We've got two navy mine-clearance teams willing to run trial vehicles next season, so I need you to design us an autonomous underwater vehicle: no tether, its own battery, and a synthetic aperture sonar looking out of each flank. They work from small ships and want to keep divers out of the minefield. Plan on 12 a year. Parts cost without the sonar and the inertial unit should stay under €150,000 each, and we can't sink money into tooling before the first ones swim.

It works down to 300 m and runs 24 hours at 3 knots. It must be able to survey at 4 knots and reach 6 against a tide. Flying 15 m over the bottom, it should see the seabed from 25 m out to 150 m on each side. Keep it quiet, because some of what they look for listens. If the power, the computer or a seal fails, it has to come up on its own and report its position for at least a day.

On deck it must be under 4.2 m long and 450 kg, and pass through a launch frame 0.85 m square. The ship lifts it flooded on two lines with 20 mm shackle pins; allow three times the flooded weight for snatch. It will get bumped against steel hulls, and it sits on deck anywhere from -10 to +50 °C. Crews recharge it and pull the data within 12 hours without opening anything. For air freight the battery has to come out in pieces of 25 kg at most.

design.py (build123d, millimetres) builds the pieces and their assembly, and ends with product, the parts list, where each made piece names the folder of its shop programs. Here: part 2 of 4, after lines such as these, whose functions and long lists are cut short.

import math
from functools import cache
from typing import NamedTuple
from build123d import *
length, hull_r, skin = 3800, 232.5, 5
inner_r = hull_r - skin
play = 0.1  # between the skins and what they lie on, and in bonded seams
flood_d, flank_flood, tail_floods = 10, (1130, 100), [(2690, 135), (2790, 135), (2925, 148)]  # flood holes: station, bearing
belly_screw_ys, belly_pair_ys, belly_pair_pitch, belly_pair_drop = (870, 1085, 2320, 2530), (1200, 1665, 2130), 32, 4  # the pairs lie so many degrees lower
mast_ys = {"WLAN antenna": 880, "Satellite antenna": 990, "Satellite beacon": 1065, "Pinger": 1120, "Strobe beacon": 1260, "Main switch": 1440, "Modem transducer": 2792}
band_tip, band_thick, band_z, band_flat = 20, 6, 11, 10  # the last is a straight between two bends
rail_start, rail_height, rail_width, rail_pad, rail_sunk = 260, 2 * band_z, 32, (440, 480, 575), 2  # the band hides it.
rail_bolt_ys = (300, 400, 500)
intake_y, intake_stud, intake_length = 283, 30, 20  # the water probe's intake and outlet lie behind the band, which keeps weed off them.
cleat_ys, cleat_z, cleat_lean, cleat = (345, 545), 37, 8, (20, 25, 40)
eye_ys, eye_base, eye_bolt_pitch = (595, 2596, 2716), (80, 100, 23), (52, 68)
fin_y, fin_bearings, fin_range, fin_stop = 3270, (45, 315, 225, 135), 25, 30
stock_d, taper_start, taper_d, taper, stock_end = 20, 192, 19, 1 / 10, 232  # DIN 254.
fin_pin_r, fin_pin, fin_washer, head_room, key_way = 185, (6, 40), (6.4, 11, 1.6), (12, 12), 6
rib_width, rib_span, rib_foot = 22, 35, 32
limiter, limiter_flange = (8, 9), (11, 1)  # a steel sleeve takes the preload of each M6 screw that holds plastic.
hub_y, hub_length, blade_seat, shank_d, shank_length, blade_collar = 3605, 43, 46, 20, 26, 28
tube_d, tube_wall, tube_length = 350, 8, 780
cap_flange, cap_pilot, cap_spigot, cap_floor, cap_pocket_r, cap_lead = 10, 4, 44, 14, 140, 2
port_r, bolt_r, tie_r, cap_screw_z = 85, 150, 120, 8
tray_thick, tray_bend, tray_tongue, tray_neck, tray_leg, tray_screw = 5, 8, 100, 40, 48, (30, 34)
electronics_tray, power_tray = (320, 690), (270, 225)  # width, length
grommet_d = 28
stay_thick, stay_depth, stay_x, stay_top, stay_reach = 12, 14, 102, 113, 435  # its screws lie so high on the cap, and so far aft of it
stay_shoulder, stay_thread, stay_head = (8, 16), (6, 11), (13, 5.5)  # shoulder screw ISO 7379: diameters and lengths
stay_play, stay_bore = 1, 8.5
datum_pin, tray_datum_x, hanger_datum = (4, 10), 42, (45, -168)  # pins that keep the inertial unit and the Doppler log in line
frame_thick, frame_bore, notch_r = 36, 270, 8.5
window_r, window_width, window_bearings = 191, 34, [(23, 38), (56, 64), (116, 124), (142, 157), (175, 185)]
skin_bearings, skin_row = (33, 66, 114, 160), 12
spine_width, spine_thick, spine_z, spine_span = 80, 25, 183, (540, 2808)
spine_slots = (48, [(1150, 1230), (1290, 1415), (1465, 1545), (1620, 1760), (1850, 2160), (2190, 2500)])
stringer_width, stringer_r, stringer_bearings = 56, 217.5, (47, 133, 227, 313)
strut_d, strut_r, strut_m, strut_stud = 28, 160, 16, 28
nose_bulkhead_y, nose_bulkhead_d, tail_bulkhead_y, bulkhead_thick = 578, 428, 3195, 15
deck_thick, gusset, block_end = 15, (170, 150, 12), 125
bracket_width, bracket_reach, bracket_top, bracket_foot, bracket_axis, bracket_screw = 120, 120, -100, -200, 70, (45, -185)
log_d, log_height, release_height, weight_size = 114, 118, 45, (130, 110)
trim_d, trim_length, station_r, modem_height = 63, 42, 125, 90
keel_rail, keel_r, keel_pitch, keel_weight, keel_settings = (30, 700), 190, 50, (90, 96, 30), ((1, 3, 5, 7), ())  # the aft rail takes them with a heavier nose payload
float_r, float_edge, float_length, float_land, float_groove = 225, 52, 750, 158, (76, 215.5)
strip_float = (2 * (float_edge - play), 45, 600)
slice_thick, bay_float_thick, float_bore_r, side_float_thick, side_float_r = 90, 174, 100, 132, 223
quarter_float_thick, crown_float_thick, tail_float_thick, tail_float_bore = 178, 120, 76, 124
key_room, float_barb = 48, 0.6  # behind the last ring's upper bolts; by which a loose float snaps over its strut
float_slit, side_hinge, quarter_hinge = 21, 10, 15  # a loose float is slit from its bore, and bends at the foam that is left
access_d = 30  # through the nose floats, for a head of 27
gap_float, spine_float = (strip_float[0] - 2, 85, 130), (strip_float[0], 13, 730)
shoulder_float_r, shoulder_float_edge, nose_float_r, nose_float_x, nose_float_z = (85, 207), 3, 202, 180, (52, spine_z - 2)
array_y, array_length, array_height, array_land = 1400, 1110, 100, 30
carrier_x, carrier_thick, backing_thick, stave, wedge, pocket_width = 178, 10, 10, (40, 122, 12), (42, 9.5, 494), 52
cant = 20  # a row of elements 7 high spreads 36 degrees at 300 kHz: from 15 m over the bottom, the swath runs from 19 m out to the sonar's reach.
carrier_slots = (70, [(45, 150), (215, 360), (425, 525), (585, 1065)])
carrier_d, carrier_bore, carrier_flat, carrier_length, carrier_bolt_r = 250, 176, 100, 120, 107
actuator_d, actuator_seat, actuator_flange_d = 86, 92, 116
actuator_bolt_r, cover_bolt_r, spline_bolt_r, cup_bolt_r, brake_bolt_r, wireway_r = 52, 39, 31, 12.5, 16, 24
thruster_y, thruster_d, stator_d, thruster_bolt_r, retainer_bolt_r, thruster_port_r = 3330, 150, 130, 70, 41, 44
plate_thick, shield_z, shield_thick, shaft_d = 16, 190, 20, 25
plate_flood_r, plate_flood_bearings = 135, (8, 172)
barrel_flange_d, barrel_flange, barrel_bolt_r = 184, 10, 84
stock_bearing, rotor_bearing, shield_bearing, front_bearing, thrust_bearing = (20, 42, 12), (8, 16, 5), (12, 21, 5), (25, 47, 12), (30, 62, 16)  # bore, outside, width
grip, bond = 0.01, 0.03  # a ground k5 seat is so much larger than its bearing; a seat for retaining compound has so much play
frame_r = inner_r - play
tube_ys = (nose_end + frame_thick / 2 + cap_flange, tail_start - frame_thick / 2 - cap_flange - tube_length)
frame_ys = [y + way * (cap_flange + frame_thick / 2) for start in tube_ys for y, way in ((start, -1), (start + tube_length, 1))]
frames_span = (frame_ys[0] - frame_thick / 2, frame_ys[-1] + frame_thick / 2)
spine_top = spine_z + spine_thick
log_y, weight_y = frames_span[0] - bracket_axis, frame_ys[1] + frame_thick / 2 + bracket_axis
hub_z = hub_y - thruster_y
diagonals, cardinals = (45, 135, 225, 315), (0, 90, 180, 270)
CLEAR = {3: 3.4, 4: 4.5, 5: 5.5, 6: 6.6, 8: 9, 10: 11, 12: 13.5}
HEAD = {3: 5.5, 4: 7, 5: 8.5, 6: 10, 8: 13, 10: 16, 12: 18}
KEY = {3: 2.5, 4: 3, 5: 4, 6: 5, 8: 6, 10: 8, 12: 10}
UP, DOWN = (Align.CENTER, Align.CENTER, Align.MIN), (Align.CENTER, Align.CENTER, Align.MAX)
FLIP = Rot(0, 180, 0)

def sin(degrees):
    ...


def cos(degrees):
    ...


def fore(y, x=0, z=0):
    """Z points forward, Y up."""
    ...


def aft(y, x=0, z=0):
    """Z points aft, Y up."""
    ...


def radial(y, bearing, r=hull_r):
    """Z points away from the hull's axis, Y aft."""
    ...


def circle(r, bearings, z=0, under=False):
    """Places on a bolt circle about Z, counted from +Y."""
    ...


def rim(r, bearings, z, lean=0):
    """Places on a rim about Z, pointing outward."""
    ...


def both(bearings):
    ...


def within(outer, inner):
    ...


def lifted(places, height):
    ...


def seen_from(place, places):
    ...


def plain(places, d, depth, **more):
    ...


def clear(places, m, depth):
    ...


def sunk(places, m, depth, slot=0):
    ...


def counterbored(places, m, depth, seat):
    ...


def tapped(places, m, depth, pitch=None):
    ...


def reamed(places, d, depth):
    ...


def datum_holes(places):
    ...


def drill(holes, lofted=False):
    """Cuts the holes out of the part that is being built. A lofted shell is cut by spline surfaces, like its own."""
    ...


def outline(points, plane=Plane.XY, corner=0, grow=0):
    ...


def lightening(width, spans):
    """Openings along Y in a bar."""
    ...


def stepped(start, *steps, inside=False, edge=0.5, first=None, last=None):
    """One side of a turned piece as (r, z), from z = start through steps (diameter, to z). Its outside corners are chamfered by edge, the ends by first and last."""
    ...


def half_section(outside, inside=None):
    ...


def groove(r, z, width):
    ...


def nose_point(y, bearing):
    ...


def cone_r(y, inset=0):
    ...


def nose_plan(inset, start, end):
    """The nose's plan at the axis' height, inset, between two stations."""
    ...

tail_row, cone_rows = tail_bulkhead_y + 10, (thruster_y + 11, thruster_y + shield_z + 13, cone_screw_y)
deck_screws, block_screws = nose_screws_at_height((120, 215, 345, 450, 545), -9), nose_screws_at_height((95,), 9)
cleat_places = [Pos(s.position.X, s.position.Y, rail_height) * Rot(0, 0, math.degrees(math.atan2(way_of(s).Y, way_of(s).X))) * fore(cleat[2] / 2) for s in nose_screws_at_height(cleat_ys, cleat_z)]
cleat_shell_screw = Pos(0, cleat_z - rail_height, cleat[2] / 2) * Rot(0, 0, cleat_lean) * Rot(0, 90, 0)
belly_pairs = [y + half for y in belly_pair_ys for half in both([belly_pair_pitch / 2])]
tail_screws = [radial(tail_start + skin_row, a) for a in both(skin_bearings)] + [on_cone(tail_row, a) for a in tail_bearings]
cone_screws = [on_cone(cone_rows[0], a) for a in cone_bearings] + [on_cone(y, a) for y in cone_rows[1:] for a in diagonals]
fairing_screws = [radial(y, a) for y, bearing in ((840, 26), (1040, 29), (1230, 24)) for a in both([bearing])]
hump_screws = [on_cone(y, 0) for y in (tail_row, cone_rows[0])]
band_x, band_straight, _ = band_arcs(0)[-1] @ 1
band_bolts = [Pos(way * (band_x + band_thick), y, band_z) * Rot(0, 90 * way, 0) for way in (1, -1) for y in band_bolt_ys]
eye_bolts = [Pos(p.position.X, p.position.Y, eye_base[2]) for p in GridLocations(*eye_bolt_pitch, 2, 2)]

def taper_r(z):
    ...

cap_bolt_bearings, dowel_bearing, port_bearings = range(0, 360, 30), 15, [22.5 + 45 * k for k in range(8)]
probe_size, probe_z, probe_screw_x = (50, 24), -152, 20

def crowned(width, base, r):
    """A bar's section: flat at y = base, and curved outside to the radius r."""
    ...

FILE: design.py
def folded(plan, top, leg):
    """Adds a plate of that plan, its edge at y = 0 folded down."""
    reach = plan.bounding_box().max.Y + 50
    extrude(outline([(0, top), (reach, top), (reach, top - 200), (0, top - 200)], Plane.YZ, tray_bend + tray_thick), 200, both=True)
    extrude(outline([(tray_thick, top - tray_thick), (2 * reach, top - tray_thick), (2 * reach, top - 300), (tray_thick, top - 300)], Plane.YZ, tray_bend), 200, both=True, mode=Mode.SUBTRACT)
    extrude(Pos(0, 0, top - leg) * plan, leg + 1, mode=Mode.INTERSECT)


def tray_plan(size, cable_holes):
    side = [(tray_tongue / 2, 0), (tray_tongue / 2, tray_neck), (size[0] / 2, tray_neck + 15), (size[0] / 2, size[1] - 10), (size[0] / 2 - 10, size[1])]
    with BuildSketch() as sketch:
        Polygon(*side, *[(-x, y) for x, y in side[::-1]], align=None)
        fillet([v for v in sketch.vertices() if v.Y > 0], 4)
        with Locations(*cable_holes):
            Circle(grommet_d / 2, mode=Mode.SUBTRACT)
    return sketch.sketch


class Unit(NamedTuple):
    """A bought unit in a flanged case, on a tray. Its sockets stand on its lid; so many of the first as terminals says are for heavy single cores."""
    x: float
    y: float
    side: int
    size: tuple
    sockets: list
    grams: float
    bought: str
    terminals: int = 0

    @property
    def place(self):
        return Pos(self.x, self.y) * (Pos() if self.side > 0 else FLIP) * Pos(0, 0, tray_thick / 2)

    @property
    def feet(self):
        return [Pos(x, y, unit_flange) for x in both([self.size[0] / 2 + 7]) for y in (both([self.size[1] / 2 - 10]) if self.size[1] > 100 else [0])]


unit_flange, unit_socket, terminal_d = 4, 8, 17
electronics = {
    "Radio unit": Unit(0, 880, 1, (90, 50, 26), [(32, 0), (-32, 0), (0, 10), (18, 16)], 400, "GNSS receiver with Iridium and WLAN modems and a beacon mode, 24 V 10 W"),
    "Inertial unit": Unit(0, 1000, 1, (120, 130, 100), [(0, 40), (40, -40)], 3500, "fibre-optic inertial navigation unit, 24 V 12 W"),
    "Vehicle computer": Unit(0, 1170, 1, (150, 130, 45), [(-50, -45), (-25, -45), (0, -45), (-55, 45), (-25, 45), (10, 45), (55, 45)], 1300, "fanless embedded computer, 24 V 20 W"),
    "Network switch": Unit(30, 1290, 1, (100, 50, 26), [(-20, 0), (35, 0)], 350, "Ethernet switch with time server, power over Ethernet, 5 W"),
    "Converter": Unit(80, 1400, 1, (60, 100, 26), [(18, 35), (-18, -35), (-18, 0), (18, -35), (18, -15), (0, -20), (0, 35)], 900, "isolated DC converter 50 V to 24 V 400 W with fused outputs"),
    "Emergency battery": Unit(-113, 1425, 1, (46, 84, 76), [(10, -25)], 480, "lithium-ion standby battery 21.6 V 65 Wh with charger that holds it at 23.4 V, protection board, thermistor and remote on input"),
    "Payload computer": Unit(0, 1000, -1, (160, 200, 70), [(-60, -80), (-25, -80), (25, -80), (60, -80), (0, 80), (-60, 80), (-60, 55), (30, 80)], 3200, "sonar processing computer with solid-state store, 24 V 60 W"),
    "Sonar electronics": Unit(0, 1270, -1, (160, 220, 70), [(0, -90), (-60, -60), (-55, 90), (55, 90)], 3600, "sonar transmitter and 32-channel receiver, 24 V 90 W"),
    "Fan": Unit(-95, 1300, 1, (80, 25, 80), [(28, 0)], 140, "fan 80 x 80 x 25 with guard and foot, 24 V 3 W"),
}
power = {
    "Fuse block": Unit(-95, 2400, 1, (46, 60, 26), [(-12, 20), (12, 20), (-12, -4), (-12, -22), (12, -22)], 220, "fuse block 80 V with fuses of 60, 30 and 1 A and keyed, touch-proof plugs", 3),
    "Main contactor": Unit(-25, 2400, 1, (40, 60, 40), [(-10, 20), (10, 20), (-10, -22), (10, -2)], 430, "sealed two-pole contactor 80 V 100 A, coil 48 V, with a terminal fuse of 15 A", 2),
    "Drive contactor": Unit(50, 2400, 1, (40, 60, 40), [(-10, 20), (10, 20), (-10, -18), (8, -5)], 430, "sealed two-pole contactor 80 V 100 A, coil 24 V, with a terminal fuse of 15 A", 2),
    "Battery master": Unit(-55, 2490, 1, (70, 70, 22), [(24, -26), (24, -10), (24, 6), (24, 22), (-20, 20), (-20, 0)], 250, "battery master controller with CAN and 24 V auxiliary output, 50 V 3 W"),
    "Thruster drive": Unit(60, 2495, 1, (70, 80, 26), [(0, -18), (-20, 25), (18, 25), (-22, -5)], 550, "servo drive for brushless motor with resolver, 80 V 50 A", 2),
    "Drive bus": Unit(37, 2390, -1, (92, 50, 22), [(-36, 16), (36, 16), (18, 16), (2, 16), (-14, -10), (-18, 16)], 300, "DC converter 50 V to 36 V 400 W with four fused outputs and RS-485 taps"),
}
units = electronics | power
lower_fans = [units["Fan"]._replace(x=x, y=y, side=-1) for x, y in ((0, 1435), (-80, 2380))]
electronics_load, power_load = [*electronics.values(), lower_fans[0]], [*power.values(), lower_fans[1]]
inertial_datums = [Pos(foot.position.X, 0) for foot in units["Inertial unit"].feet[::2]]

board_thick, board_spacer = 1.6, 8
safety_size, safety_holes = (100, 70), [(x, y) for x in (-45, 45) for y in (-30, 30)]
safety_plugs = {"supply": (42, 0), "computer": (15, -27), "energy section": (-4, 27), "release": (24, 27), "aft probe": (-26, 27), "arming": (40, 17), "fore probe": (-41, 17),
                "battery": (40, -15), "radio": (33, -27)}
driver_size, driver_holes = (54, 84), [(x, y) for x in (-22, 22) for y in (-37, 37)]
driver_plugs = {"bus": (0, -36), "actuator": (0, 36)}
probe_plug = (0, 7)
probe_mouth = aft(probe_plug[1] + 2, probe_plug[0], board_thick + 1.6)  # its low plug points to the tube's axis
safety_place = Pos(-20, 1415, tray_thick / 2 + board_spacer)
driver_places = [Pos(x, 2480) * FLIP * Pos(0, 0, tray_thick / 2 + board_spacer) for x in (96, -96, -33, 33)]
safety_feet = [safety_place * Pos(*p) for p in safety_holes]
driver_feet = [place * Pos(*p) for place in driver_places for p in driver_holes]

electronics_tray_place = Pos(0, tube_ys[0] + cap_floor)
power_tray_place = Pos(0, tube_ys[1] + tube_length - cap_floor) * Rot(0, 0, 180)
electronics_grommet, power_grommet = (120, 1135), (115, 2395)
stay_places = [Pos(x, tube_ys[0] + cap_spigot) for x in both([stay_x])]
stay_screw, stay_foot = aft(0, 0, stay_top), Pos(0, stay_reach, tray_thick / 2)
tray_screws = [aft(tray_thick, x, -tray_screw[1]) for x in both(tray_screw[:1])]


def unit_screws(load):
    return [unit.place * foot for unit in load for foot in unit.feet]


def tray_holes(place, load, feet):
    def spots(places):
        return [Pos(p.position.X, p.position.Y, tray_thick / 2) for p in seen_from(place, places)]
    return tapped(spots(unit_screws(load)), 4, tray_thick + 2) + tapped(spots(feet), 3, tray_thick + 2) + clear([fore(0, x, -tray_screw[1]) for x in both(tray_screw[:1])], 6, tray_thick + 1)


electronics_plan = tray_plan(electronics_tray, [(electronics_tray_place.inverse() * Pos(*electronics_grommet)).position])
power_plan = tray_plan(power_tray, [(power_tray_place.inverse() * Pos(*power_grommet)).position])
electronics_holes = (tray_holes(electronics_tray_place, electronics_load, safety_feet) + datum_holes([fore(0, x, -tray_screw[1]) for x in both([tray_datum_x])])
                     + datum_holes(seen_from(electronics_tray_place, within([units["Inertial unit"].place], inertial_datums)))
                     + clear(seen_from(electronics_tray_place, within(stay_places, [stay_foot])), 6, tray_thick + 1))
power_holes = tray_holes(power_tray_place, power_load, driver_feet)


@cache
def make_electronics_tray():
    with BuildPart() as tray:
        folded(electronics_plan, tray_thick / 2, tray_leg)
        drill(electronics_holes)
    return tray.part


stay_knee, stay_sole, stay_lug = stay_top - 9, tray_thick / 2, stay_shoulder[1] - stay_play
stay_plan = outline([(0, stay_top + 9), (stay_lug, stay_top + 9), (stay_lug, stay_knee), (stay_reach - stay_depth, stay_sole + stay_depth), (stay_reach + stay_depth, stay_sole + stay_depth),
                     (stay_reach + stay_depth, stay_sole), (stay_reach - stay_depth, stay_sole), (0, stay_knee - stay_depth)], Plane.YZ, 2)
stay_holes = plain(lifted([stay_screw], stay_lug), stay_bore, stay_lug + 1) + tapped([stay_foot * FLIP], 6, stay_depth + 2)


@cache
def make_tray_stay():
    """Out of its rails the loaded tray hangs on the cap by two stays, so that the pinned tongue isn't bent. Their lugs slide on shoulder screws, so the cap can dish at depth without pulling on them."""
    with BuildPart() as stay:
        extrude(stay_plan, stay_thick / 2, both=True)
        drill(stay_holes)
    return stay.part


@cache
def make_power_tray():
    with BuildPart() as tray:
        folded(power_plan, tray_thick / 2, tray_leg)
        drill(power_holes)
    return tray.part


def bare_board(size, holes):
    with BuildPart() as board:
        Box(*size, board_thick, align=UP)
        with Locations(*holes):
            Hole(1.6)
    return board.part


@cache
def make_safety_board():
    return bare_board(safety_size, safety_holes)


@cache
def make_fin_driver_board():
    return bare_board(driver_size, driver_holes)


@cache
def make_leak_probe():
    return bare_board(probe_size, [(x, 0) for x in both([probe_screw_x])])


# ---------------------------------------------------------------- frame

eye_places = [Pos(0, y, spine_top) for y in eye_ys]
all_eye_bolts = within(eye_places, lifted(eye_bolts, -12))
ring_eye_bolts = [b for b in all_eye_bolts if abs(b.position.Y - frame_ys[3]) < 1]  # these go on into the last ring
spine_eye_bolts = [b for b in all_eye_bolts if abs(b.position.Y - frame_ys[3]) > 1]
spine_bolts = [Pos(x, y, spine_top) for y in frame_ys[:3] for x in both([eye_bolt_pitch[0] / 2])]
spine_nose_screws = [Pos(x, nose_bulkhead_y + bulkhead_thick / 2, spine_top) for x in both([20])]
carrier_screw_z = 30
frame_notches = [(spine_width, spine_z, 0), *((stringer_width, stringer_r, a) for a in stringer_bearings), *((array_height, carrier_x, a) for a in (90, 270))]
frame_datums = [Pos(x, hanger_datum[1], frame_thick) for x in both(hanger_datum[:1])]
frame_face_holes = (counterbored(circle(bolt_r, cap_bolt_bearings, frame_thick), 8, frame_thick, 14) + plain(circle(bolt_r, [dowel_bearing], frame_thick), 6.2, frame_thick)
                    + tapped(circle(strut_r, diagonals, frame_thick), strut_m, strut_stud + 3) + tapped([Pos(x, bracket_screw[1], frame_thick) for x in both(bracket_screw[:1])], 8, 18)
                    + datum_holes(frame_datums))
frame_rim_holes = (tapped([p for z in both([skin_row]) for p in rim(frame_r, both(skin_bearings), frame_thick / 2 + z)], 5, 12.5)
                   + tapped(rim(stringer_r, stringer_bearings, frame_thick / 2), 8, 18)
                   + tapped(within(rim(spine_z, [0], frame_thick / 2), [Pos(x, 0) for x in both([eye_bolt_pitch[0] / 2])]), 12, 23)
                   + tapped(within(rim(carrier_x, (90, 270), frame_thick / 2), [Pos(x, 0) for x in both([carrier_screw_z])]), 8, 18))


def frame_plan():
    with BuildSketch() as sketch:
        Circle(frame_r)
        for width, floor, bearing in frame_notches:
            with Locations(Rot(0, 0, -bearing) * Pos(0, floor + 50)):
                RectangleRounded(width + 2 * notch_r, 100, notch_r, mode=Mode.SUBTRACT)
    return sketch.sketch


def frame_windows():
    """They save weight, and let water and air along the hull."""
    with BuildSketch() as sketch:
        for first, last in window_bearings + [(-last, -first) for first, last in window_bearings[:-1]]:
            SlotArc(Edge.make_circle(window_r, start_angle=90 - last, end_angle=90 - first), window_width)
    return sketch.sketch


@cache
def make_ring_frame():
    with BuildPart() as ring:
        extrude(frame_plan(), frame_thick)
        extrude(frame_windows(), frame_thick, dir=(0, 0, 1), mode=Mode.SUBTRACT)
        revolve(half_section(stepped(0, (frame_bore, frame_thick), inside=True, first=1, last=0)), Axis.Z, mode=Mode.SUBTRACT)
        drill(frame_face_holes + frame_rim_holes)
    return ring.part


def on_spine(places):
    return [Pos(p.position.X, p.position.Y, spine_top) for p in places]


spine_holes = (tapped(on_spine(spine_eye_bolts) + [Pos(0, y, spine_top) for y in mast_ys.values()], 12, spine_thick + 4)
               + clear(spine_bolts + on_spine(ring_eye_bolts), 12, spine_thick + 1) + sunk(spine_nose_screws, 6, spine_thick + 1))


@cache
def make_spine():
    with BuildPart() as spine:
        with Locations((0, sum(spine_span) / 2, spine_z)):
            Box(spine_width, spine_span[1] - spine_span[0], spine_thick, align=UP)
        extrude(lightening(*spine_slots), hull_r, mode=Mode.SUBTRACT)
        drill(spine_holes)
    return spine.part


stringer_section = crowned(stringer_width, stringer_r, frame_r)
stringer_places = [Rot(0, a, 0) * aft(frames_span[0]) for a in stringer_bearings]
stringer_screws = [p for y in frame_ys for p in rim(frame_r - 0.3, [0], y - frames_span[0])]
stringer_threads = [p for ys, bearings in ((belly_screw_ys, [0]), (belly_pairs, both([belly_pair_drop]))) for y in ys for p in rim(frame_r, bearings, y - frames_span[0])]
stringer_holes = sunk(stringer_screws, 8, 11) + tapped(stringer_threads, 5, 12)


@cache
def make_stringer():
    with BuildPart() as stringer:
        extrude(stringer_section, frames_span[1] - frames_span[0])
        drill(stringer_holes)
    return stringer.part


nose_strut_length, tail_strut_length = frames_span[0] - nose_bulkhead_y - bulkhead_thick, tail_bulkhead_y - frames_span[1]
stud_relief = (6.5, -4, 4)  # radius, from, width
tommy_hole = plain(rim(strut_d / 2, [0], 40), 8, strut_d + 1)


def strut_outside(span):
    return stepped(-strut_stud, (strut_m, 0), (strut_d, span), first=1.5)


def strut_thread(span):
    return tapped([Pos(0, 0, span)], 12, 24)


def strut(span):
    """A tommy bar tightens it in its ring with 40 N m."""
    with BuildPart() as bar:
        revolve(half_section(strut_outside(span)), Axis.Z)
        revolve(groove(*stud_relief), Axis.Z, mode=Mode.SUBTRACT)
        drill(strut_thread(span) + tommy_hole)
    return bar.part


@cache
def make_nose_strut():
    return strut(nose_strut_length)


@cache
def make_tail_strut():
    return strut(tail_strut_length)


nose_bulkhead_place = aft(nose_bulkhead_y)
deck_bolt_xs, gusset_bolt_zs, gusset_screw_ys = both((45, 180)), (30, 120), (440, 545)
nose_bulkhead_screws = [Pos(x, -deck_thick / 2, bulkhead_thick) for x in deck_bolt_xs] + [Pos(0, z, bulkhead_thick) for z in gusset_bolt_zs]
nose_strut_screws, strut_screws = circle(strut_r, diagonals, under=True), circle(strut_r, diagonals, bulkhead_thick)
nose_trim_spots = circle(178, (159, 180, 201), under=True)
nose_anode_spots = [Pos(x, -62, bulkhead_thick) for x in both([168])]
nose_bulkhead_holes = (clear(nose_bulkhead_screws, 6, bulkhead_thick + 1) + sunk(nose_strut_screws, 12, bulkhead_thick + 1) + tapped(nose_trim_spots, 12, bulkhead_thick + 4)
                       + tapped(nose_anode_spots, 8, bulkhead_thick + 3) + tapped(seen_from(nose_bulkhead_place, lifted(spine_nose_screws, -spine_thick)), 6, 13))


def nose_bulkhead_plan():
    with BuildSketch() as sketch:
        Circle(nose_bulkhead_d / 2)
        with Locations((0, spine_z + 50)):
            RectangleRounded(spine_width + 10, 100, 4, mode=Mode.SUBTRACT)
        with Locations(*[(x, z) for x in both([85]) for z in (30, -50)]):
            SlotOverall(110, 44, mode=Mode.SUBTRACT)
        with Locations(*[(x, 118) for x in both([52])]):
            Circle(30, mode=Mode.SUBTRACT)
    return sketch.sketch


@cache
def make_nose_bulkhead():
    with BuildPart() as bulkhead:
        extrude(nose_bulkhead_plan(), bulkhead_thick)
        drill(nose_bulkhead_holes)
    return bulkhead.part


deck_start, deck_inset, block_inset = 70, skin + 0.8, skin + 1.2
avoider_place, sounder_place, probe_place = Pos(0, 195), Pos(0, 375, -deck_thick) * FLIP, Pos(-105, 460)
avoider_feet, sounder_feet, probe_feet = [Pos(x, y) for x in (-35, 35) for y in (-25, 25)], [Pos(x, y) for x in (-50, 50) for y in (-80, 80)], [Pos(0, y) for y in (-60, 60)]
sensor_screws = within(within([avoider_place], avoider_feet) + within([probe_place], probe_feet), [Pos(0, 0, -deck_thick) * FLIP])
sounder_screws = within(within([sounder_place], sounder_feet), [Pos(0, 0, -deck_thick) * FLIP])
gusset_screws = [Pos(0, y, -deck_thick) * FLIP for y in gusset_screw_ys]
block_bolts = [Pos(x, 100, deck_thick) for x in both([45])]
rail_places = [Pos(), Pos(0, 0, rail_height) * FLIP]
rail_bolts = [Pos(way * round(nose_point(y, 90).X - 21), y, rail_height) for way in (1, -1) for y in rail_bolt_ys]


def into_edge(screws):
    return tapped(lifted(screws, -skin), 5, 13)


deck_holes = (into_edge(deck_screws) + clear(sensor_screws, 6, deck_thick + 1) + clear(sounder_screws, 8, deck_thick + 1) + sunk(gusset_screws, 6, deck_thick + 1)
              + tapped(lifted(block_bolts, -deck_thick), 6, deck_thick + 2) + tapped(lifted(rail_bolts, -rail_height), 8, deck_thick + 3)
              + tapped([aft(nose_bulkhead_y, x, -deck_thick / 2) for x in deck_bolt_xs], 6, 17))
block_holes = into_edge(block_screws) + clear(block_bolts, 6, deck_thick + 1)
gusset_holes = tapped([aft(nose_bulkhead_y, 0, z) for z in gusset_bolt_zs] + lifted(gusset_screws, -deck_thick), 6, 17)
gusset_plan = outline([(nose_bulkhead_y - y, z) for y, z in ((0, 0), (0, gusset[1]), (40, gusset[1]), (gusset[0], 25), (gusset[0], 0))], Plane.YZ)


def deck_plan():
    with BuildSketch() as sketch:
        add(nose_plan(deck_inset, deck_start, nose_bulkhead_y))
        with Locations((120, 410)):
            RectangleRounded(80, 230, 20, mode=Mode.SUBTRACT)
        with Locations((-105, 255), (105, 240), probe_place, (0, 345)):
            Circle(30, mode=Mode.SUBTRACT)
    return sketch.sketch


@cache
def make_nose_deck():
    with BuildPart() as deck:
        extrude(deck_plan(), deck_thick, dir=(0, 0, -1))
        drill(deck_holes)
    return deck.part


@cache
def make_nose_block():
    with BuildPart() as block:
        extrude(nose_plan(block_inset, deck_start, block_end), deck_thick, dir=(0, 0, 1))
        drill(block_holes)
    return block.part


@cache
def make_nose_gusset():
    with BuildPart() as web:
        extrude(gusset_plan, gusset[2] / 2, both=True)
        drill(gusset_holes)
    return web.part


rail_edge = [Vector(nose_point(y, 90).X, y) for y in (rail_start, (rail_start + rail_pad[0]) / 2, rail_pad[0])]
rail_back = Edge.make_three_point_arc(*[p - (rail_width, 0) for p in rail_edge])
intake_at = (intake_y - rail_start) / (rail_pad[0] - rail_start)
water_port = Plane(rail_back @ intake_at + (0, 0, rail_height / 2), (0, 0, 1), Vector(0, 0, 1).cross(rail_back % intake_at)).location
rail_holes = clear(rail_bolts[:3], 8, rail_height) + tapped([water_port], 10, rail_width + 2, 1)
cleat_screws = [aft(cleat[1], -skin - cleat[0] / 2 - 2, cleat[2] / 2 + z) for z in both([12])]
cleat_feet = within(cleat_places[::2], lifted(cleat_screws, -cleat[1]))
rail_threads = tapped(lifted(band_bolts[:3], -band_thick), 6, 16) + tapped(cleat_feet, 5, rail_height + 2)  # it is turned over for the starboard side


def rail_plan():
    """Only its pad touches the band; ahead of that the sea reaches the water port."""
    face = [p - (rail_sunk, 0) for p in rail_edge]
    with BuildSketch() as sketch:
        with BuildLine():
            ThreePointArc(*face)
            Polyline(face[2], (band_x, rail_pad[1]), (band_x, rail_pad[2]), ((rail_back @ 1).X, rail_pad[2]), rail_back @ 1)
            add(rail_back)
            Line(rail_back @ 0, face[0])
        make_face()
    return sketch.sketch


@cache
def make_band_rail():
    with BuildPart() as rail:
        extrude(rail_plan(), rail_height, dir=(0, 0, 1))
        drill(rail_holes + rail_threads)
    return rail.part


cleat_face = [((cleat_z - rail_height - y) * sin(cleat_lean) / cos(cleat_lean) - skin - 0.65, y) for y in (0, cleat[1])]
cleat_section = outline([*cleat_face, (-skin - cleat[0], cleat[1]), (-skin - cleat[0], 0)])
cleat_holes = into_edge([cleat_shell_screw]) + clear(cleat_screws, 5, cleat[1] + 1)


@cache
def make_shell_cleat():
    """Stands on a band rail, and takes a screw of the upper nose shell."""
    with BuildPart() as block:
        extrude(cleat_section, cleat[2], dir=(0, 0, 1))
        drill(cleat_holes)
    return block.part


bracket_places = [Pos(0, frames_span[0]) * Rot(0, 0, 180), Pos(0, weight_y - bracket_axis)]
bracket_screws = [aft(tray_thick, x, bracket_screw[1]) for x in both(bracket_screw[:1])]
hanger = Pos(0, bracket_axis, bracket_top)
hanger_feet, log_datums = circle(26, diagonals), [Pos(x, 0) for x in both(hanger_datum[:1])]
bracket_holes = (clear(within([hanger], hanger_feet), 6, tray_thick + 1) + clear([fore(0, x, bracket_screw[1]) for x in both(bracket_screw[:1])], 8, tray_thick + 1)
                 + datum_holes(within([hanger], log_datums) + [fore(0, x, hanger_datum[1]) for x in both(hanger_datum[:1])]))


def bracket_plan():
    with BuildSketch() as sketch:
        Rectangle(bracket_width, bracket_reach, align=(Align.CENTER, Align.MIN))
        fillet(sketch.vertices().group_by(Axis.Y)[-1], 30)
        with Locations((0, bracket_axis)):
            Circle(12, mode=Mode.SUBTRACT)
    return sketch.sketch


@cache
def make_hanger_bracket():
    with BuildPart() as bracket:
        folded(bracket_plan(), bracket_top, bracket_top - bracket_foot)
        drill(bracket_holes)
    return bracket.part


weight_top, weight_r, weight_grip = tray_thick - bracket_top + release_height, hull_r - 1, 25
safing_y = 25  # on deck and on the crane a flagged screw M10 x 100 holds the weight to the release's case; it is taken out for the dive
weight_holes = counterbored([Pos(0, 0, weight_r)], 12, weight_r - weight_top, weight_r - weight_top - weight_grip) + clear([Pos(0, safing_y, weight_r)], 10, weight_r - weight_top)


@cache
def make_drop_weight():
    """Z points down from the hull's axis. Brass for lead"""
    with BuildPart() as weight:
        extrude(fore(0) * crowned(weight_size[0], weight_top, weight_r), weight_size[1] / 2, both=True)
        drill(weight_holes)
    return weight.part


trim_outside = stepped(0, (trim_d, trim_length), edge=1)


@cache
def make_trim_weight():
    with BuildPart() as weight:
        revolve(half_section(trim_outside), Axis.Z)
        Hole(CLEAR[12] / 2)
    return weight.part


keel_places = [Rot(0, 180, 0) * aft(y + (tube_length - keel_rail[1]) / 2) for y in tube_ys]
keel_rail_holes = tapped([p for z in range(keel_pitch // 2, keel_rail[1], keel_pitch) for p in rim(keel_r, [0], z)], 8, 18)
keel_screws = [Pos(0, y, keel_weight[2]) for y in both([keel_pitch / 2])]
keel_weight_holes = sunk(keel_screws, 8, keel_weight[2] + 1)


def keel_section():
    with BuildSketch() as sketch:
        Rectangle(keel_rail[0], keel_r, align=(Align.CENTER, Align.MIN))
        Circle(tube_d / 2 + play, mode=Mode.SUBTRACT)
    return sketch.sketch


@cache
def make_keel_rail():
    """The keel weights are moved along it until the vehicle floats level."""
    with BuildPart() as rail:
        extrude(keel_section(), keel_rail[1])
        drill(keel_rail_holes)
    return rail.part


@cache
def make_keel_weight():
    with BuildPart() as weight:
        Box(*keel_weight, align=UP)
        drill(keel_weight_holes)
    return weight.part


def float_quarter(inner, outer, edge=float_edge):
    """A quarter of a ring, about +Y, cut back by edge on both sides."""
    with BuildSketch() as sketch:
        Circle(outer)
        Circle(inner, mode=Mode.SUBTRACT)
        with Locations(Rot(0, 0, 45) * Pos(edge, edge)):
            Rectangle(outer, outer, align=Align.MIN, mode=Mode.INTERSECT)
    return sketch.sketch


def hull_float_section():
    with BuildSketch() as sketch:
        add(float_quarter(tube_d / 2 + play, float_r))
        Rectangle(2 * hull_r, 2 * float_land, mode=Mode.SUBTRACT)
        with Locations((0, float_groove[1])):
            Rectangle(float_groove[0], hull_r, align=(Align.CENTER, Align.MIN), mode=Mode.SUBTRACT)
    return sketch.sketch


hull_float_places = [Rot(0, a, 0) * aft(y + (tube_length - float_length) / 2) for y in tube_ys for a in diagonals]
nut_reliefs = plain([hull_float_places[3 * (s.position.X < 0)].inverse() * s for s in lifted(fairing_screws, float_r - hull_r)], 12, 9)


@cache
def make_hull_float():
    with BuildPart() as block:
        extrude(hull_float_section(), float_length)
        drill(nut_reliefs)
    return block.part


@cache
def make_strip_float():
    """Fills the gap between two hull floats."""
    with BuildPart() as block:
        Box(*strip_float, align=UP)
    return block.part


@cache
def make_gap_float():
    """Fills the gap between two bay floats. It is bonded to the spine alone, and comes away with it from the second ring's bolts."""
    with BuildPart() as block:
        Box(*gap_float, align=UP)
    return block.part


@cache
def make_spine_float():
    with BuildPart() as block:
        Box(*spine_float, align=UP)
    return block.part


def bay_float_plan():
    with BuildSketch() as sketch:
        add(float_quarter(float_bore_r, float_r))
        with Locations(Rot(0, 0, stringer_bearings[0] - diagonals[0]) * Pos(0, stringer_r - play + 50)):
            RectangleRounded(stringer_width + 22, 100, 11, mode=Mode.SUBTRACT)
    return sketch.sketch


@cache
def make_bay_float():
    """It is bonded to an upper stringer alone, and comes away with it from the bolts of the two middle rings."""
    with BuildPart() as block:
        extrude(bay_float_plan(), bay_float_thick)
    return block.part


def side_float_plan():
    with BuildSketch() as sketch:
        add(float_quarter(float_bore_r, side_float_r))
        SlotOverall(2 * (side_float_r - side_hinge), float_slit, rotation=90, mode=Mode.SUBTRACT)
        with Locations((0, strut_r)):
            Circle(strut_d / 2 + play, mode=Mode.SUBTRACT)
            Rectangle(strut_d - 2 * float_barb, strut_r, align=(Align.CENTER, Align.MAX), mode=Mode.SUBTRACT)
    return sketch.sketch


@cache
def make_side_float():
    """Snaps on a nose strut, and is pulled off to reach the first ring's bolts."""
    with BuildPart() as block:
        extrude(side_float_plan(), side_float_thick)
    return block.part


def quarter_float_plan(barb=float_barb):
    with BuildSketch() as sketch:
        add(float_quarter(float_bore_r, float_r, 1))
        if barb:
            SlotOverall(2 * (float_r - quarter_hinge), float_slit, rotation=90, mode=Mode.SUBTRACT)
        with Locations(*circle(strut_r, both([45]))):
            Circle(strut_d / 2 + play, mode=Mode.SUBTRACT)
            if barb:
                Rectangle(strut_d - 2 * barb, strut_r, align=(Align.CENTER, Align.MAX), mode=Mode.SUBTRACT)
    return sketch.sketch


@cache
def make_quarter_float():
    """Snaps between two tail struts, and is pulled out to reach the last ring's bolts and the plugs."""
    with BuildPart() as block:
        extrude(quarter_float_plan(), quarter_float_thick)
    return block.part


def crown_float_plan():
    with BuildSketch() as sketch:
        add(quarter_float_plan(0))
        with Locations((0, spine_z - 1)):
            RectangleRounded(spine_width + 14, hull_r, 11, align=(Align.CENTER, Align.MIN), mode=Mode.SUBTRACT)
    return sketch.sketch


@cache
def make_crown_float():
    with BuildPart() as block:
        extrude(crown_float_plan(), crown_float_thick)
    return block.part


tail_float_ys = [frames_span[1] + quarter_float_thick + 2 + k * (tail_float_thick + play) for k in range(3)]
nose_float_ys = [nose_bulkhead_y - k * (slice_thick + play) for k in (1, 2, 3)]


def tail_float_plan():
    with BuildSketch() as sketch:
        Circle(float_r)
        Circle(tail_float_bore / 2, mode=Mode.SUBTRACT)
        Rectangle(2 * hull_r, 2, mode=Mode.SUBTRACT)
        split(bisect_by=Plane.ZX)
        with Locations(*circle(strut_r, both([45]))):
            Circle(strut_d / 2 + play, mode=Mode.SUBTRACT)
        with Locations(*circle(inner_r, both([45]))):  # room for the chafe pads' nuts
            Circle(15, mode=Mode.SUBTRACT)
    return sketch.sketch


@cache
def make_tail_float():
    with BuildPart() as block:
        extrude(tail_float_plan(), tail_float_thick)
    return block.part


def shoulder_float_plan():
    with BuildSketch() as sketch:
        add(float_quarter(*shoulder_float_r, shoulder_float_edge))
        with Locations(*circle(strut_r, both([45]))):
            Circle(strut_d / 2 + play, mode=Mode.SUBTRACT)
    return sketch.sketch


@cache
def make_shoulder_float():
    with BuildPart() as block:
        extrude(shoulder_float_plan(), slice_thick)
    return block.part


def nose_float_plan():
    with BuildSketch() as sketch:
        Circle(nose_float_r)
        with Locations((gusset[2] / 2 + play, nose_float_z[0])):
            Rectangle(nose_float_x - gusset[2] / 2, nose_float_z[1] - nose_float_z[0], align=Align.MIN, mode=Mode.INTERSECT)
        with Locations(*circle(strut_r, diagonals[:1])):
            Circle(access_d / 2, mode=Mode.SUBTRACT)
    return sketch.sketch


@cache
def make_nose_float():
    """A long key reaches the upper strut screw through its hole, and brings it out."""
    with BuildPart() as block:
        extrude(nose_float_plan(), slice_thick)
    return block.part


# ---------------------------------------------------------------- flank arrays: Z points outboard from the hull's axis, Y aft from the array's front

array_places = [radial(array_y, a, 0) for a in (90, 270)]
backing_z = carrier_x + carrier_thick
face_z, array_carrier_length = backing_z + backing_thick, frames_span[1] - array_y
pocket_length, wire_way = (array_length - 3 * array_land) / 2, 24
pocket_depth = math.ceil(wedge[1] + stave[0] / 2 * sin(cant) + stave[2] * cos(cant))
pocket_ys = [array_land + pocket_length / 2, array_length - array_land - pocket_length / 2]
stave_ys = [y + (k - 1.5) * (stave[1] + 2) for y in pocket_ys for k in range(4)]
array_screw_spots = [Pos(x, y) for y in (array_land / 2, array_length / 2, array_length - array_land / 2) for x in both([32])]
array_dowel_spots = [Pos(0, y) for y in (array_land / 2, array_length - array_land / 2)]
array_socket, array_screw_seat = Pos(0, pocket_ys[0], backing_z) * FLIP, face_z + limiter[1]
array_carrier_screws = [Pos(x, y - array_y, backing_z) for y in frame_ys[1:] for x in both([carrier_screw_z])]
array_carrier_holes = (sunk(array_carrier_screws, 8, carrier_thick + 1) + tapped(lifted(array_screw_spots, backing_z), 6, carrier_thick + 2)
                       + reamed(lifted(array_dowel_spots, backing_z), 6, carrier_thick + 1))
backing_holes = (clear(lifted(array_screw_spots, face_z), 6, backing_thick + 1) + plain(lifted(array_dowel_spots, face_z), 6.2, backing_thick + 1)
                 + tapped([array_socket], 12, backing_thick + 4))
array_face_holes = plain(lifted(array_screw_spots, hull_r), limiter_flange[0] + 1, hull_r - array_screw_seat, flat=True) + plain(lifted(array_screw_spots, hull_r), limiter[0] + 0.5, hull_r - face_z)

@cache
def make_array_carrier():
    with BuildPart() as bar:
        with Locations((0, array_carrier_length / 2, carrier_x)):
            Box(array_height, array_carrier_length, carrier_thick, align=UP)
        extrude(lightening(*carrier_slots), hull_r, mode=Mode.SUBTRACT)
        drill(array_carrier_holes)
    return bar.part


@cache
def make_array_backing():
    with BuildPart() as bar:
        with Locations((0, array_length / 2, backing_z)):
            Box(array_height, array_length, backing_thick, align=UP)
        drill(backing_holes)
    return bar.part


stave_beds = [place * Pos(0, 0, face_z + wedge[1]) * Rot(0, a, 0) for place, a in zip(array_places, both([cant]))]
wedge_places = [place * turn(y + way * wedge[2] / 2, 0, face_z) for place, turn, way in zip(array_places, (fore, aft), (1, -1)) for y in pocket_ys]
wedge_section = outline([(-wedge[0] / 2, 0), (wedge[0] / 2, 0), *[(x, wedge[1] - x * sin(cant) / cos(cant)) for x in both([wedge[0] / 2])]])
wedge_wireway = plain([fore(0, 0, wedge[2] / 2)], 10, 2 * wedge[1])


@cache
def make_stave_wedge():
    """Aims the staves down at the seabed. X is down, Y outboard."""
    with BuildPart() as bar:
        extrude(wedge_section, wedge[2], dir=(0, 0, 1))
        drill(wedge_wireway)
    return bar.part


@cache
def make_array_face():
    """Bonded over the staves."""
    with BuildPart() as face:  # resin fills its pockets round the staves and isn't drawn
        extrude(fore(0) * crowned(array_height, face_z, hull_r), array_length, dir=(0, 1, 0))
        with BuildSketch(Plane.XY.offset(face_z)):
            with Locations(*[(0, y) for y in pocket_ys]):
                RectangleRounded(pocket_width, pocket_length, notch_r)
            with Locations((0, array_length / 2)):
                Rectangle(wire_way, 2 * array_land)
        extrude(amount=pocket_depth, mode=Mode.SUBTRACT)
        drill(array_face_holes)
    return face.part


# ---------------------------------------------------------------- tail frame: bulkhead, carrier and thruster plate close one chamber of oil, to which all five drives are open.

tail_bulkhead_place, carrier_place, thruster_place = aft(tail_bulkhead_y), aft(fin_y - carrier_length / 2), aft(thruster_y)
actuator_places = [radial(fin_y, a, 0) for a in fin_bearings]
carrier_pilot, pilot_recess, pilot_groove = (carrier_bore - 0.1, 12), 158, (85.6, 3, 4)  # the groove is for an O-ring 170 x 3
tail_stations = {"Acoustic modem": 202.5, "Oil compensator": 157.5}
tail_anode_spots = circle(station_r, both([67.5]), under=True)
bulkhead_bolts = circle(carrier_bolt_r, cardinals, under=True)
fin_socket_r, outer_port_r = 37, 68
power_socket, resolver_socket, oil_port = Pos() * FLIP, *circle(outer_port_r, (270, 225), under=True)
fin_sockets = circle(fin_socket_r, [-a - 45 for a in fin_bearings], under=True)
tail_bulkhead_rim = [(cone_r(tail_bulkhead_y + z, skin + play), z) for z in (3, bulkhead_thick)]  # behind a land
bulkhead_groove = (pilot_groove[0], bulkhead_thick + pilot_groove[1], pilot_groove[2])
tail_bulkhead_holes = (sunk(strut_screws, 12, bulkhead_thick + 1) + clear(bulkhead_bolts, 8, bulkhead_thick + 1)
                       + tapped(circle(station_r, tail_stations.values(), under=True), 12, bulkhead_thick + 4) + tapped([*tail_anode_spots, oil_port], 8, bulkhead_thick + 3)
                       + tapped([power_socket, resolver_socket, *fin_sockets], 16, bulkhead_thick + 3, 1.5) + into_edge(seen_from(tail_bulkhead_place, tail_screws[8:] + hump_screws[:1])))


@cache
def make_tail_bulkhead():
    with BuildPart() as bulkhead:
        revolve(half_section([(tail_bulkhead_rim[0][0], 0)] + tail_bulkhead_rim + stepped(bulkhead_thick, (carrier_pilot[0], bulkhead_thick + carrier_pilot[1]), first=0, last=1)), Axis.Z)
        revolve(groove(*bulkhead_groove), Axis.Z, mode=Mode.SUBTRACT)
        with Locations((0, 0, bulkhead_thick)):
            Cylinder(pilot_recess / 2, carrier_pilot[1], align=UP, mode=Mode.SUBTRACT)
        drill(tail_bulkhead_holes)
    return bulkhead.part


carrier_outside, carrier_inside = stepped(0, (carrier_d, carrier_length), edge=1), stepped(0, (carrier_bore, carrier_length), inside=True, edge=1)
plate_bolt_bearings = [a + 10 for a in cardinals]
oil_plugs, oil_plug_seat = rim(carrier_d / 2 - 1, (90, 270), carrier_length - 18), 16  # oil goes in by one while a vacuum is drawn at the other
carrier_holes = (tapped(circle(carrier_bolt_r, plate_bolt_bearings, carrier_length) + bulkhead_bolts, 8, 18) + tapped(rim(carrier_d / 2, cardinals, carrier_length / 2), 6, 17)
                 + tapped(seen_from(carrier_place, within(actuator_places, circle(actuator_bolt_r, diagonals, carrier_flat))), 5, 10) + plain(oil_plugs, 7, 38, tap=8, tap_depth=12, pitch=1))


@cache
def make_fin_carrier():
    with BuildPart() as carrier:
        revolve(half_section(carrier_outside, carrier_inside), Axis.Z)
        with Locations(*rim(carrier_flat, diagonals, carrier_length / 2)):
            Box(carrier_d, carrier_d, 50, align=UP, mode=Mode.SUBTRACT)
            Cylinder(actuator_seat / 2, 60, mode=Mode.SUBTRACT)
            Cone(actuator_seat / 2, actuator_seat / 2 + 2, 2, mode=Mode.SUBTRACT)
        with Locations(*oil_plugs):
            Cylinder(oil_plug_seat / 2, 2, align=UP, mode=Mode.SUBTRACT)
        drill(carrier_holes)
    return carrier.part


rib_y, rib_seat, rib_shoulder = fin_y - rib_width / 2, 150, 158
rib_r = (cone_r(rib_y), cone_r(rib_y + rib_width))
rib_windows = plain(circle(150, both([13]), rib_width), 20, rib_width)
rib_holes = counterbored(rim(rib_r[0], [0], rib_width / 2), 6, rib_r[0] - carrier_d / 2 + 1, rib_r[0] - rib_seat)


def rib_plan():
    side = [(rib_foot / 2, carrier_d / 2 - 2), *((r * sin(rib_span), r * cos(rib_span)) for r in (rib_shoulder, 2 * rib_shoulder))]
    with BuildSketch() as sketch:
        Polygon(*side, *[(-x, y) for x, y in side[::-1]], align=None)
        Circle(rib_r[0], mode=Mode.INTERSECT)
        Circle(carrier_d / 2, mode=Mode.SUBTRACT)
    return sketch.sketch


@cache
def make_tail_rib():
    """A quarter of the ring that shows between the fins."""
    with BuildPart() as rib:
        extrude(rib_plan(), rib_width)
        Cone(*rib_r, rib_width, align=UP, mode=Mode.INTERSECT)
        drill(rib_windows + rib_holes)
    return rib.part


# ---------------------------------------------------------------- fin actuators: Z is the stock, counted from the hull's axis.

brake_z, cover_z, cover_floor, cover_flange_z, housing_z = 22, 36, 42.5, 44, 50
fin_stator_z, fin_rotor_z, motor_shield_z, generator_z, spline_z, cup_z = (44, 60), (46, 58), (61, 67), 70, (71, 77), 85
encoder_z, target_z, flange_top, stock_bearing_zs, stock_seal_z, housing_top = (86, 92), (93, 96), 108, (99, 137), 151, 158
fin_stator_d, motor_shield_d, spline_d, encoder_d, stock_flange_d = 60, 62, 70, 56, 34
web_z, web_bore = stock_bearing_zs[0] + stock_bearing[2], 24
seal_track_d = stock_d - 0.1  # within the lip seal's h11: the bearings slip over it untouched
stop_pin, stop_pin_z, stop_reach, stop_depth = (8, 32), 117, 15.5, 11
housing_outside = stepped(housing_z, (actuator_d, 90), (actuator_seat - 0.1, carrier_flat), (actuator_flange_d, flange_top), (64, 118), (52, housing_top), edge=1)
housing_inside = stepped(housing_z, (spline_d, spline_z[1]), (encoder_d, encoder_z[1]), (50, stock_bearing_zs[0]), (stock_bearing[1] + bond, web_z), (37, web_z + 1), (web_bore, stock_bearing_zs[1] - 1),
                         (37, stock_bearing_zs[1]), (stock_bearing[1] + bond, housing_top), inside=True, edge=0.4, first=1)
housing_groove = (44, 93.5, 3.4)  # for an O-ring 87 x 2.5
actuator_screws, cover_screws = circle(actuator_bolt_r, diagonals, flange_top), circle(cover_bolt_r, diagonals, cover_flange_z, under=True)
spline_screws, brake_screws = circle(spline_bolt_r, port_bearings, spline_z[0], under=True), circle(brake_bolt_r, (60, 180, 300), brake_z, under=True)
cup_screws, cup_bore = circle(cup_bolt_r, range(0, 360, 45), cup_z - 2, under=True), 16
housing_holes = clear(actuator_screws, 5, 9) + tapped(lifted(cover_screws, cover_flange_z - housing_z), 4, 12) + tapped(lifted(spline_screws, spline_z[0] - spline_z[1]), 3, 7)
housing_wireway = plain(rim(actuator_d / 2, [0], encoder_z[0] - 1.5), 9, 18)  # the encoder's plug passes it


def stop_pocket():
    """The stock's stop pin swings in it, and meets its walls five degrees beyond the fin's range."""
    with BuildSketch() as sketch:
        for way in (1, -1):
            SlotCenterToCenter(2 * stop_reach, stop_pin[0], rotation=90 + way * fin_stop)
            with BuildLine():
                edge = CenterArc((0, 0), stop_reach + stop_pin[0] / 2, way * 90 - fin_stop, 2 * fin_stop)
                Polyline(edge @ 1, (0, 0), edge @ 0)
            make_face()
    return sketch.sketch


@cache
def make_actuator_housing():
    with BuildPart() as housing:
        revolve(half_section(housing_outside, housing_inside), Axis.Z)
        revolve(groove(*housing_groove), Axis.Z, mode=Mode.SUBTRACT)
        extrude(Pos(0, 0, web_z) * stop_pocket(), stop_depth, dir=(0, 0, 1), mode=Mode.SUBTRACT)
        drill(housing_holes + housing_wireway)
    return housing.part


cover_outside = stepped(cover_z, (68, cover_flange_z), (actuator_d, housing_z), (spline_d - bond, motor_shield_z[1]))
cover_inside = stepped(cover_z, (13, cover_floor - rotor_bearing[2]), (rotor_bearing[1] + bond, cover_floor), (fin_stator_d - 3, fin_stator_z[0]), (fin_stator_d, motor_shield_z[0]),
                       (motor_shield_d + bond, motor_shield_z[1]), inside=True, edge=0.3)
cover_ports = circle(wireway_r, (90, 270), cover_z, under=True)  # for the motor's plug, and for the oil
cover_holes = clear(cover_screws, 4, 7) + tapped(lifted(brake_screws, brake_z - cover_z), 3, 8) + plain(cover_ports, 8, 7)


@cache
def make_motor_cover():
    with BuildPart() as cover:
        revolve(half_section(cover_outside, cover_inside), Axis.Z)
        drill(cover_holes)
    return cover.part


motor_shield_outside = stepped(motor_shield_z[0], (motor_shield_d, motor_shield_z[1]), edge=0.4)
motor_shield_inside = stepped(motor_shield_z[0], (shield_bearing[1] + bond, motor_shield_z[0] + shield_bearing[2]), (18, motor_shield_z[1]), inside=True, edge=0.3)


@cache
def make_motor_shield():
    """Carries the rotor's second bearing, next to the wave generator."""
    with BuildPart() as shield:
        revolve(half_section(motor_shield_outside, motor_shield_inside), Axis.Z)
    return shield.part


generator_bore, rotor_ends = 9, (brake_z + 2, spline_z[1] - 0.3)
rotor_seats = (rotor_bearing[0] - bond, shield_bearing[0] - bond, generator_bore - bond)
rotor_shaft_outside = stepped(rotor_ends[0], (rotor_seats[0], cover_floor), (10.5, cover_floor + 1), (19, fin_rotor_z[0]), (15.95, fin_rotor_z[1] + 1), (14.5, motor_shield_z[0]),
                              (rotor_seats[1], generator_z), (rotor_seats[2], rotor_ends[1]), edge=0.3)
rotor_flats = [(3.2, brake_z, cover_z - 1), (3.7, generator_z, spline_z[1])]  # for the brake and the wave generator: height over the axis, from, to
rotor_thread = tapped([Pos(0, 0, rotor_ends[1])], 4, 8)


def beyond_flat(height, start, end):
    return Pos(height, 0, start) * Box(5, 12, end - start, align=(Align.MIN, Align.CENTER, Align.MIN), mode=Mode.PRIVATE)


@cache
def make_rotor_shaft():
    with BuildPart() as shaft:
        revolve(half_section(rotor_shaft_outside), Axis.Z)
        add([beyond_flat(*flat) for flat in rotor_flats], mode=Mode.SUBTRACT)
        drill(rotor_thread)
    return shaft.part


stock_seats = (stock_d + grip, seal_track_d)
stock_outside = [*stepped(cup_z - 2, (cup_bore - bond, cup_z), (stock_flange_d, stock_bearing_zs[0] - 2), (25, stock_bearing_zs[0]), (stock_seats[0], stock_seal_z), last=0),
                 *stepped(stock_seal_z + 1, (seal_track_d, taper_start - 1.5), edge=0), *((taper_r(z), z) for z in (taper_start, stock_end - 0.5)), (taper_r(stock_end) - 0.5, stock_end)]
stock_groove = (9.5, stock_bearing_zs[1] + stock_bearing[2], 1.3)  # DIN 471 for a shaft of 20
stock_thread = tapped([Pos(0, 0, stock_end)], 6, 17)
stock_holes = tapped(lifted(cup_screws, -2), 4, 7.5) + [h for z, pin in ((fin_pin_r, fin_pin), (stop_pin_z, stop_pin)) for h in reamed(rim(stock_d / 2 + 0.2, [0], z), pin[0], stock_d + 1)]


@cache
def make_fin_stock():
    with BuildPart() as stock:
        revolve(half_section(stock_outside), Axis.Z)
        revolve(groove(*stock_groove), Axis.Z, mode=Mode.SUBTRACT)
        drill(stock_thread + stock_holes)
    return stock.part


# ---------------------------------------------------------------- thruster: Z runs aft from the carrier's end.

recess_z, resolver_z, front_bearing_z, spigot_end, stator_z, rotor_z = -4, (12, 26), 27, 39, (70, 160), (80, 150)
shield_span, thrust_z, retainer_top, seal_z, seal_end, neck_end = (174, 222), 178, 232, (235.5, 243), 266, 256
thrust_end, nip = thrust_z + 2 * thrust_bearing[2], 0.4  # the retainer's flange stands off by the nip, so that its spigot clamps the outer rings
plate_outside = [*stepped(-carrier_pilot[1], (carrier_pilot[0], 0), first=1, last=0), *((cone_r(thruster_y + z, skin + play), z) for z in (0, plate_thick)),
                 *stepped(plate_thick, (stator_d - 0.08, spigot_end), first=0, last=1)]
plate_inside = stepped(-carrier_pilot[1], (pilot_recess, recess_z), (33, resolver_z[0]), (37, resolver_z[1]), (front_bearing[1] + 0.02, spigot_end), inside=True)
plate_groove, shield_groove = (62.6, 22, 4), (62.6, 180, 4)  # for O-rings 125 x 3
plate_pilot_groove = (pilot_groove[0], -pilot_groove[1] - pilot_groove[2], pilot_groove[2])
# Every screw of the housing goes in from the sea into a blind hole outside the O-rings, so none opens a way to the oil
barrel_screws, shield_screws = circle(barrel_bolt_r, range(30, 360, 60), plate_thick + barrel_flange), circle(thruster_bolt_r, range(0, 360, 60), shield_z + shield_thick)
plate_bolts, retainer_screws = circle(carrier_bolt_r, plate_bolt_bearings, plate_thick), circle(retainer_bolt_r, diagonals, retainer_top)
plate_ports = circle(thruster_port_r, (180, 0), recess_z, under=True)  # for the motor's plug, and for the oil
plate_floods = circle(plate_flood_r, both(plate_flood_bearings), plate_thick)  # the cone's room round the housing vents by the upper pair, and floods and drains by the lower
cone_cleat_width, cone_cleat_heel, cone_cleat_toe, cone_cleat_foot, cone_cleat_screw_r = 15, 109, 137, 10, 130
cone_cleat_places = [thruster_place * Rot(0, 0, a) * fore(cone_cleat_width / 2, 0, plate_thick) for a in diagonals]
cone_cleat_screw = aft(cone_cleat_foot, cone_cleat_screw_r, cone_cleat_width / 2)
cone_cleat_feet = seen_from(thruster_place, within(cone_cleat_places, lifted([cone_cleat_screw], -cone_cleat_foot)))
plate_holes = (tapped(lifted(barrel_screws, -barrel_flange), 5, 12) + clear(plate_bolts, 8, plate_thick + 1) + plain(plate_ports, 22, spigot_end - recess_z + 1)
               + into_edge(seen_from(thruster_place, cone_screws[:4] + hump_screws[1:])) + tapped(cone_cleat_feet, 5, plate_thick + 2) + plain(plate_floods, flood_d, plate_thick + 1))


@cache
def make_thruster_plate():
    with BuildPart() as plate:
        revolve(half_section(plate_outside, plate_inside), Axis.Z)
        for size in (plate_groove, plate_pilot_groove):
            revolve(groove(*size), Axis.Z, mode=Mode.SUBTRACT)
        drill(plate_holes)
    return plate.part


cone_cleat_length = cone_rows[2] + cone_cleat_width / 2 - thruster_y - plate_thick
cone_cleat_face = [(cone_r(thruster_y + plate_thick + y, skin + 3 * play), y) for y in (cone_cleat_length - cone_cleat_width, cone_cleat_length)]  # the cone lies on its two edges
cone_cleat_section = outline([(cone_cleat_heel, 0), (cone_cleat_toe, 0), (cone_cleat_toe, cone_cleat_foot), (cone_cleat_face[0][0], cone_cleat_foot), *cone_cleat_face, (cone_cleat_heel, cone_cleat_length)])
cone_cleat_holes = clear([cone_cleat_screw], 5, cone_cleat_foot + 1) + tapped(seen_from(cone_cleat_places[0], lifted(cone_screws[-1:], -skin)), 5, 16)


@cache
def make_cone_cleat():
    """Stands on the thruster plate, and takes a screw of the tail cone's middle row. X is outboard, Y aft."""
    with BuildPart() as post:
        extrude(cone_cleat_section, cone_cleat_width, dir=(0, 0, 1))
        drill(cone_cleat_holes)
    return post.part


barrel_outside = stepped(plate_thick, (barrel_flange_d, plate_thick + barrel_flange), (thruster_d, shield_z))
barrel_inside = stepped(plate_thick, (stator_d, 50), (124, stator_z[0]), (stator_d, shield_z), inside=True, first=1, last=1)
barrel_holes = clear(within(lifted(barrel_screws, -barrel_flange), [FLIP]), 5, barrel_flange + 1) + tapped(lifted(shield_screws, -shield_thick), 5, 12)


@cache
def make_thruster_housing():
    with BuildPart() as housing:
        revolve(half_section(barrel_outside, barrel_inside), Axis.Z)
        drill(barrel_holes)
    return housing.part


retainer_d = 100
shield_outside = [*stepped(shield_span[0], (stator_d - 0.08, shield_z), first=1, last=0), *((cone_r(thruster_y + z, skin + play), z) for z in (shield_z, shield_z + shield_thick)),
                  *stepped(shield_z + shield_thick, (retainer_d, shield_span[1]), first=0, last=1)]
shield_inside = stepped(shield_span[0], (55, thrust_z), (thrust_bearing[1], shield_span[1]), inside=True, last=1)
shield_holes = clear(shield_screws, 5, shield_thick + 1) + tapped(lifted(retainer_screws, shield_span[1] - retainer_top), 5, 12) + into_edge(seen_from(thruster_place, cone_screws[4:8]))


@cache
def make_end_shield():
    with BuildPart() as shield:
        revolve(half_section(shield_outside, shield_inside), Axis.Z)
        revolve(groove(*shield_groove), Axis.Z, mode=Mode.SUBTRACT)
        drill(shield_holes)
    return shield.part


retainer_outside = stepped(thrust_end, (thrust_bearing[1] - 0.06, shield_span[1] + nip), (retainer_d, retainer_top), (64, neck_end))
retainer_inside = stepped(thrust_end, (51, retainer_top - 4), (33, seal_z[0]), (40, seal_z[1]), (46, neck_end), inside=True)  # EN 12756 seat for a face seal of 25
retainer_groove = (29, thrust_end + 4, 3.4)  # for an O-ring 57 x 2.5
retainer_holes = clear(retainer_screws, 5, retainer_top - shield_span[1])


@cache
def make_bearing_retainer():
    """Clamps the thrust bearings' outer rings and carries the seal's seat. It comes off aft, and leaves their lock nut in reach."""
    with BuildPart() as gland:
        revolve(half_section(retainer_outside, retainer_inside), Axis.Z)
        revolve(groove(*retainer_groove), Axis.Z, mode=Mode.SUBTRACT)
        drill(retainer_holes)
    return gland.part


thread_z, nut_thread_z = (hub_z + hub_length - 1, hub_z + hub_length + 58), (thrust_end - 3.5, thrust_end + 11)
shaft_seats = (shaft_d + grip, thrust_bearing[0] + grip)
shaft_outside = stepped(resolver_z[0], (12, front_bearing_z), (shaft_seats[0], spigot_end), (31, rotor_z[0]), (32, rotor_z[1]), (40, rotor_z[1] + 10), (37, thrust_z), (shaft_seats[1], nut_thread_z[0]),
                        (thrust_bearing[0], nut_thread_z[1]), (shaft_seats[0], hub_z), (19.97, thread_z[0]), (16, thread_z[1]), last=1.5)
shaft_grooves = [(11.95, seal_end + 2, 1.3), (6.5, thread_z[0], 4), (13.8, nut_thread_z[0], 3.5)]  # DIN 471 for a shaft of 25, which backs the seal when the propeller is off; the threads' reliefs
shaft_keys = {"Rotor key": (10, 8, 50, 11, sum(rotor_z) / 2), "Hub key": (6, 6, 32, 6.5, hub_z + 21)}  # DIN 6885: width, height, length, radius of the keyway's floor, middle


def key_place(floor, middle):
    return Pos(floor, 0, middle) * Rot(0, 90, 0)


@cache
def make_propeller_shaft():
    with BuildPart() as shaft:
        revolve(half_section(shaft_outside), Axis.Z)
        for size in shaft_grooves:
            revolve(groove(*size), Axis.Z, mode=Mode.SUBTRACT)
        for width, height, span, floor, middle in shaft_keys.values():
            with BuildSketch(Plane(key_place(floor, middle))):
                SlotOverall(span, width)
            extrude(amount=height, mode=Mode.SUBTRACT)
    return shaft.part


# ---------------------------------------------------------------- standard parts

def shank(m, span):
    return [(m / 2 - 0.5, -span), (m / 2, 0.5 - span)]


def socket_screw(m, side, top):
    with BuildPart() as screw:
        revolve(half_section(side), Axis.Z)
        with BuildSketch(Plane.XY.offset(top)):
            RegularPolygon(KEY[m] / 2 * (1 if top == m else 0.8), 6, major_radius=False)
        extrude(amount=-0.4 * m, mode=Mode.SUBTRACT)
    return screw.part


@cache
def cap_screw(m, span):
    return socket_screw(m, [*shank(m, span), (m / 2, 0), (HEAD[m] / 2, 0), (HEAD[m] / 2, m)], m)


@cache
def flush_screw(m, span):
    return socket_screw(m, [*shank(m, span), (m / 2, -0.62 * m), (1.12 * m, 0)], 0)
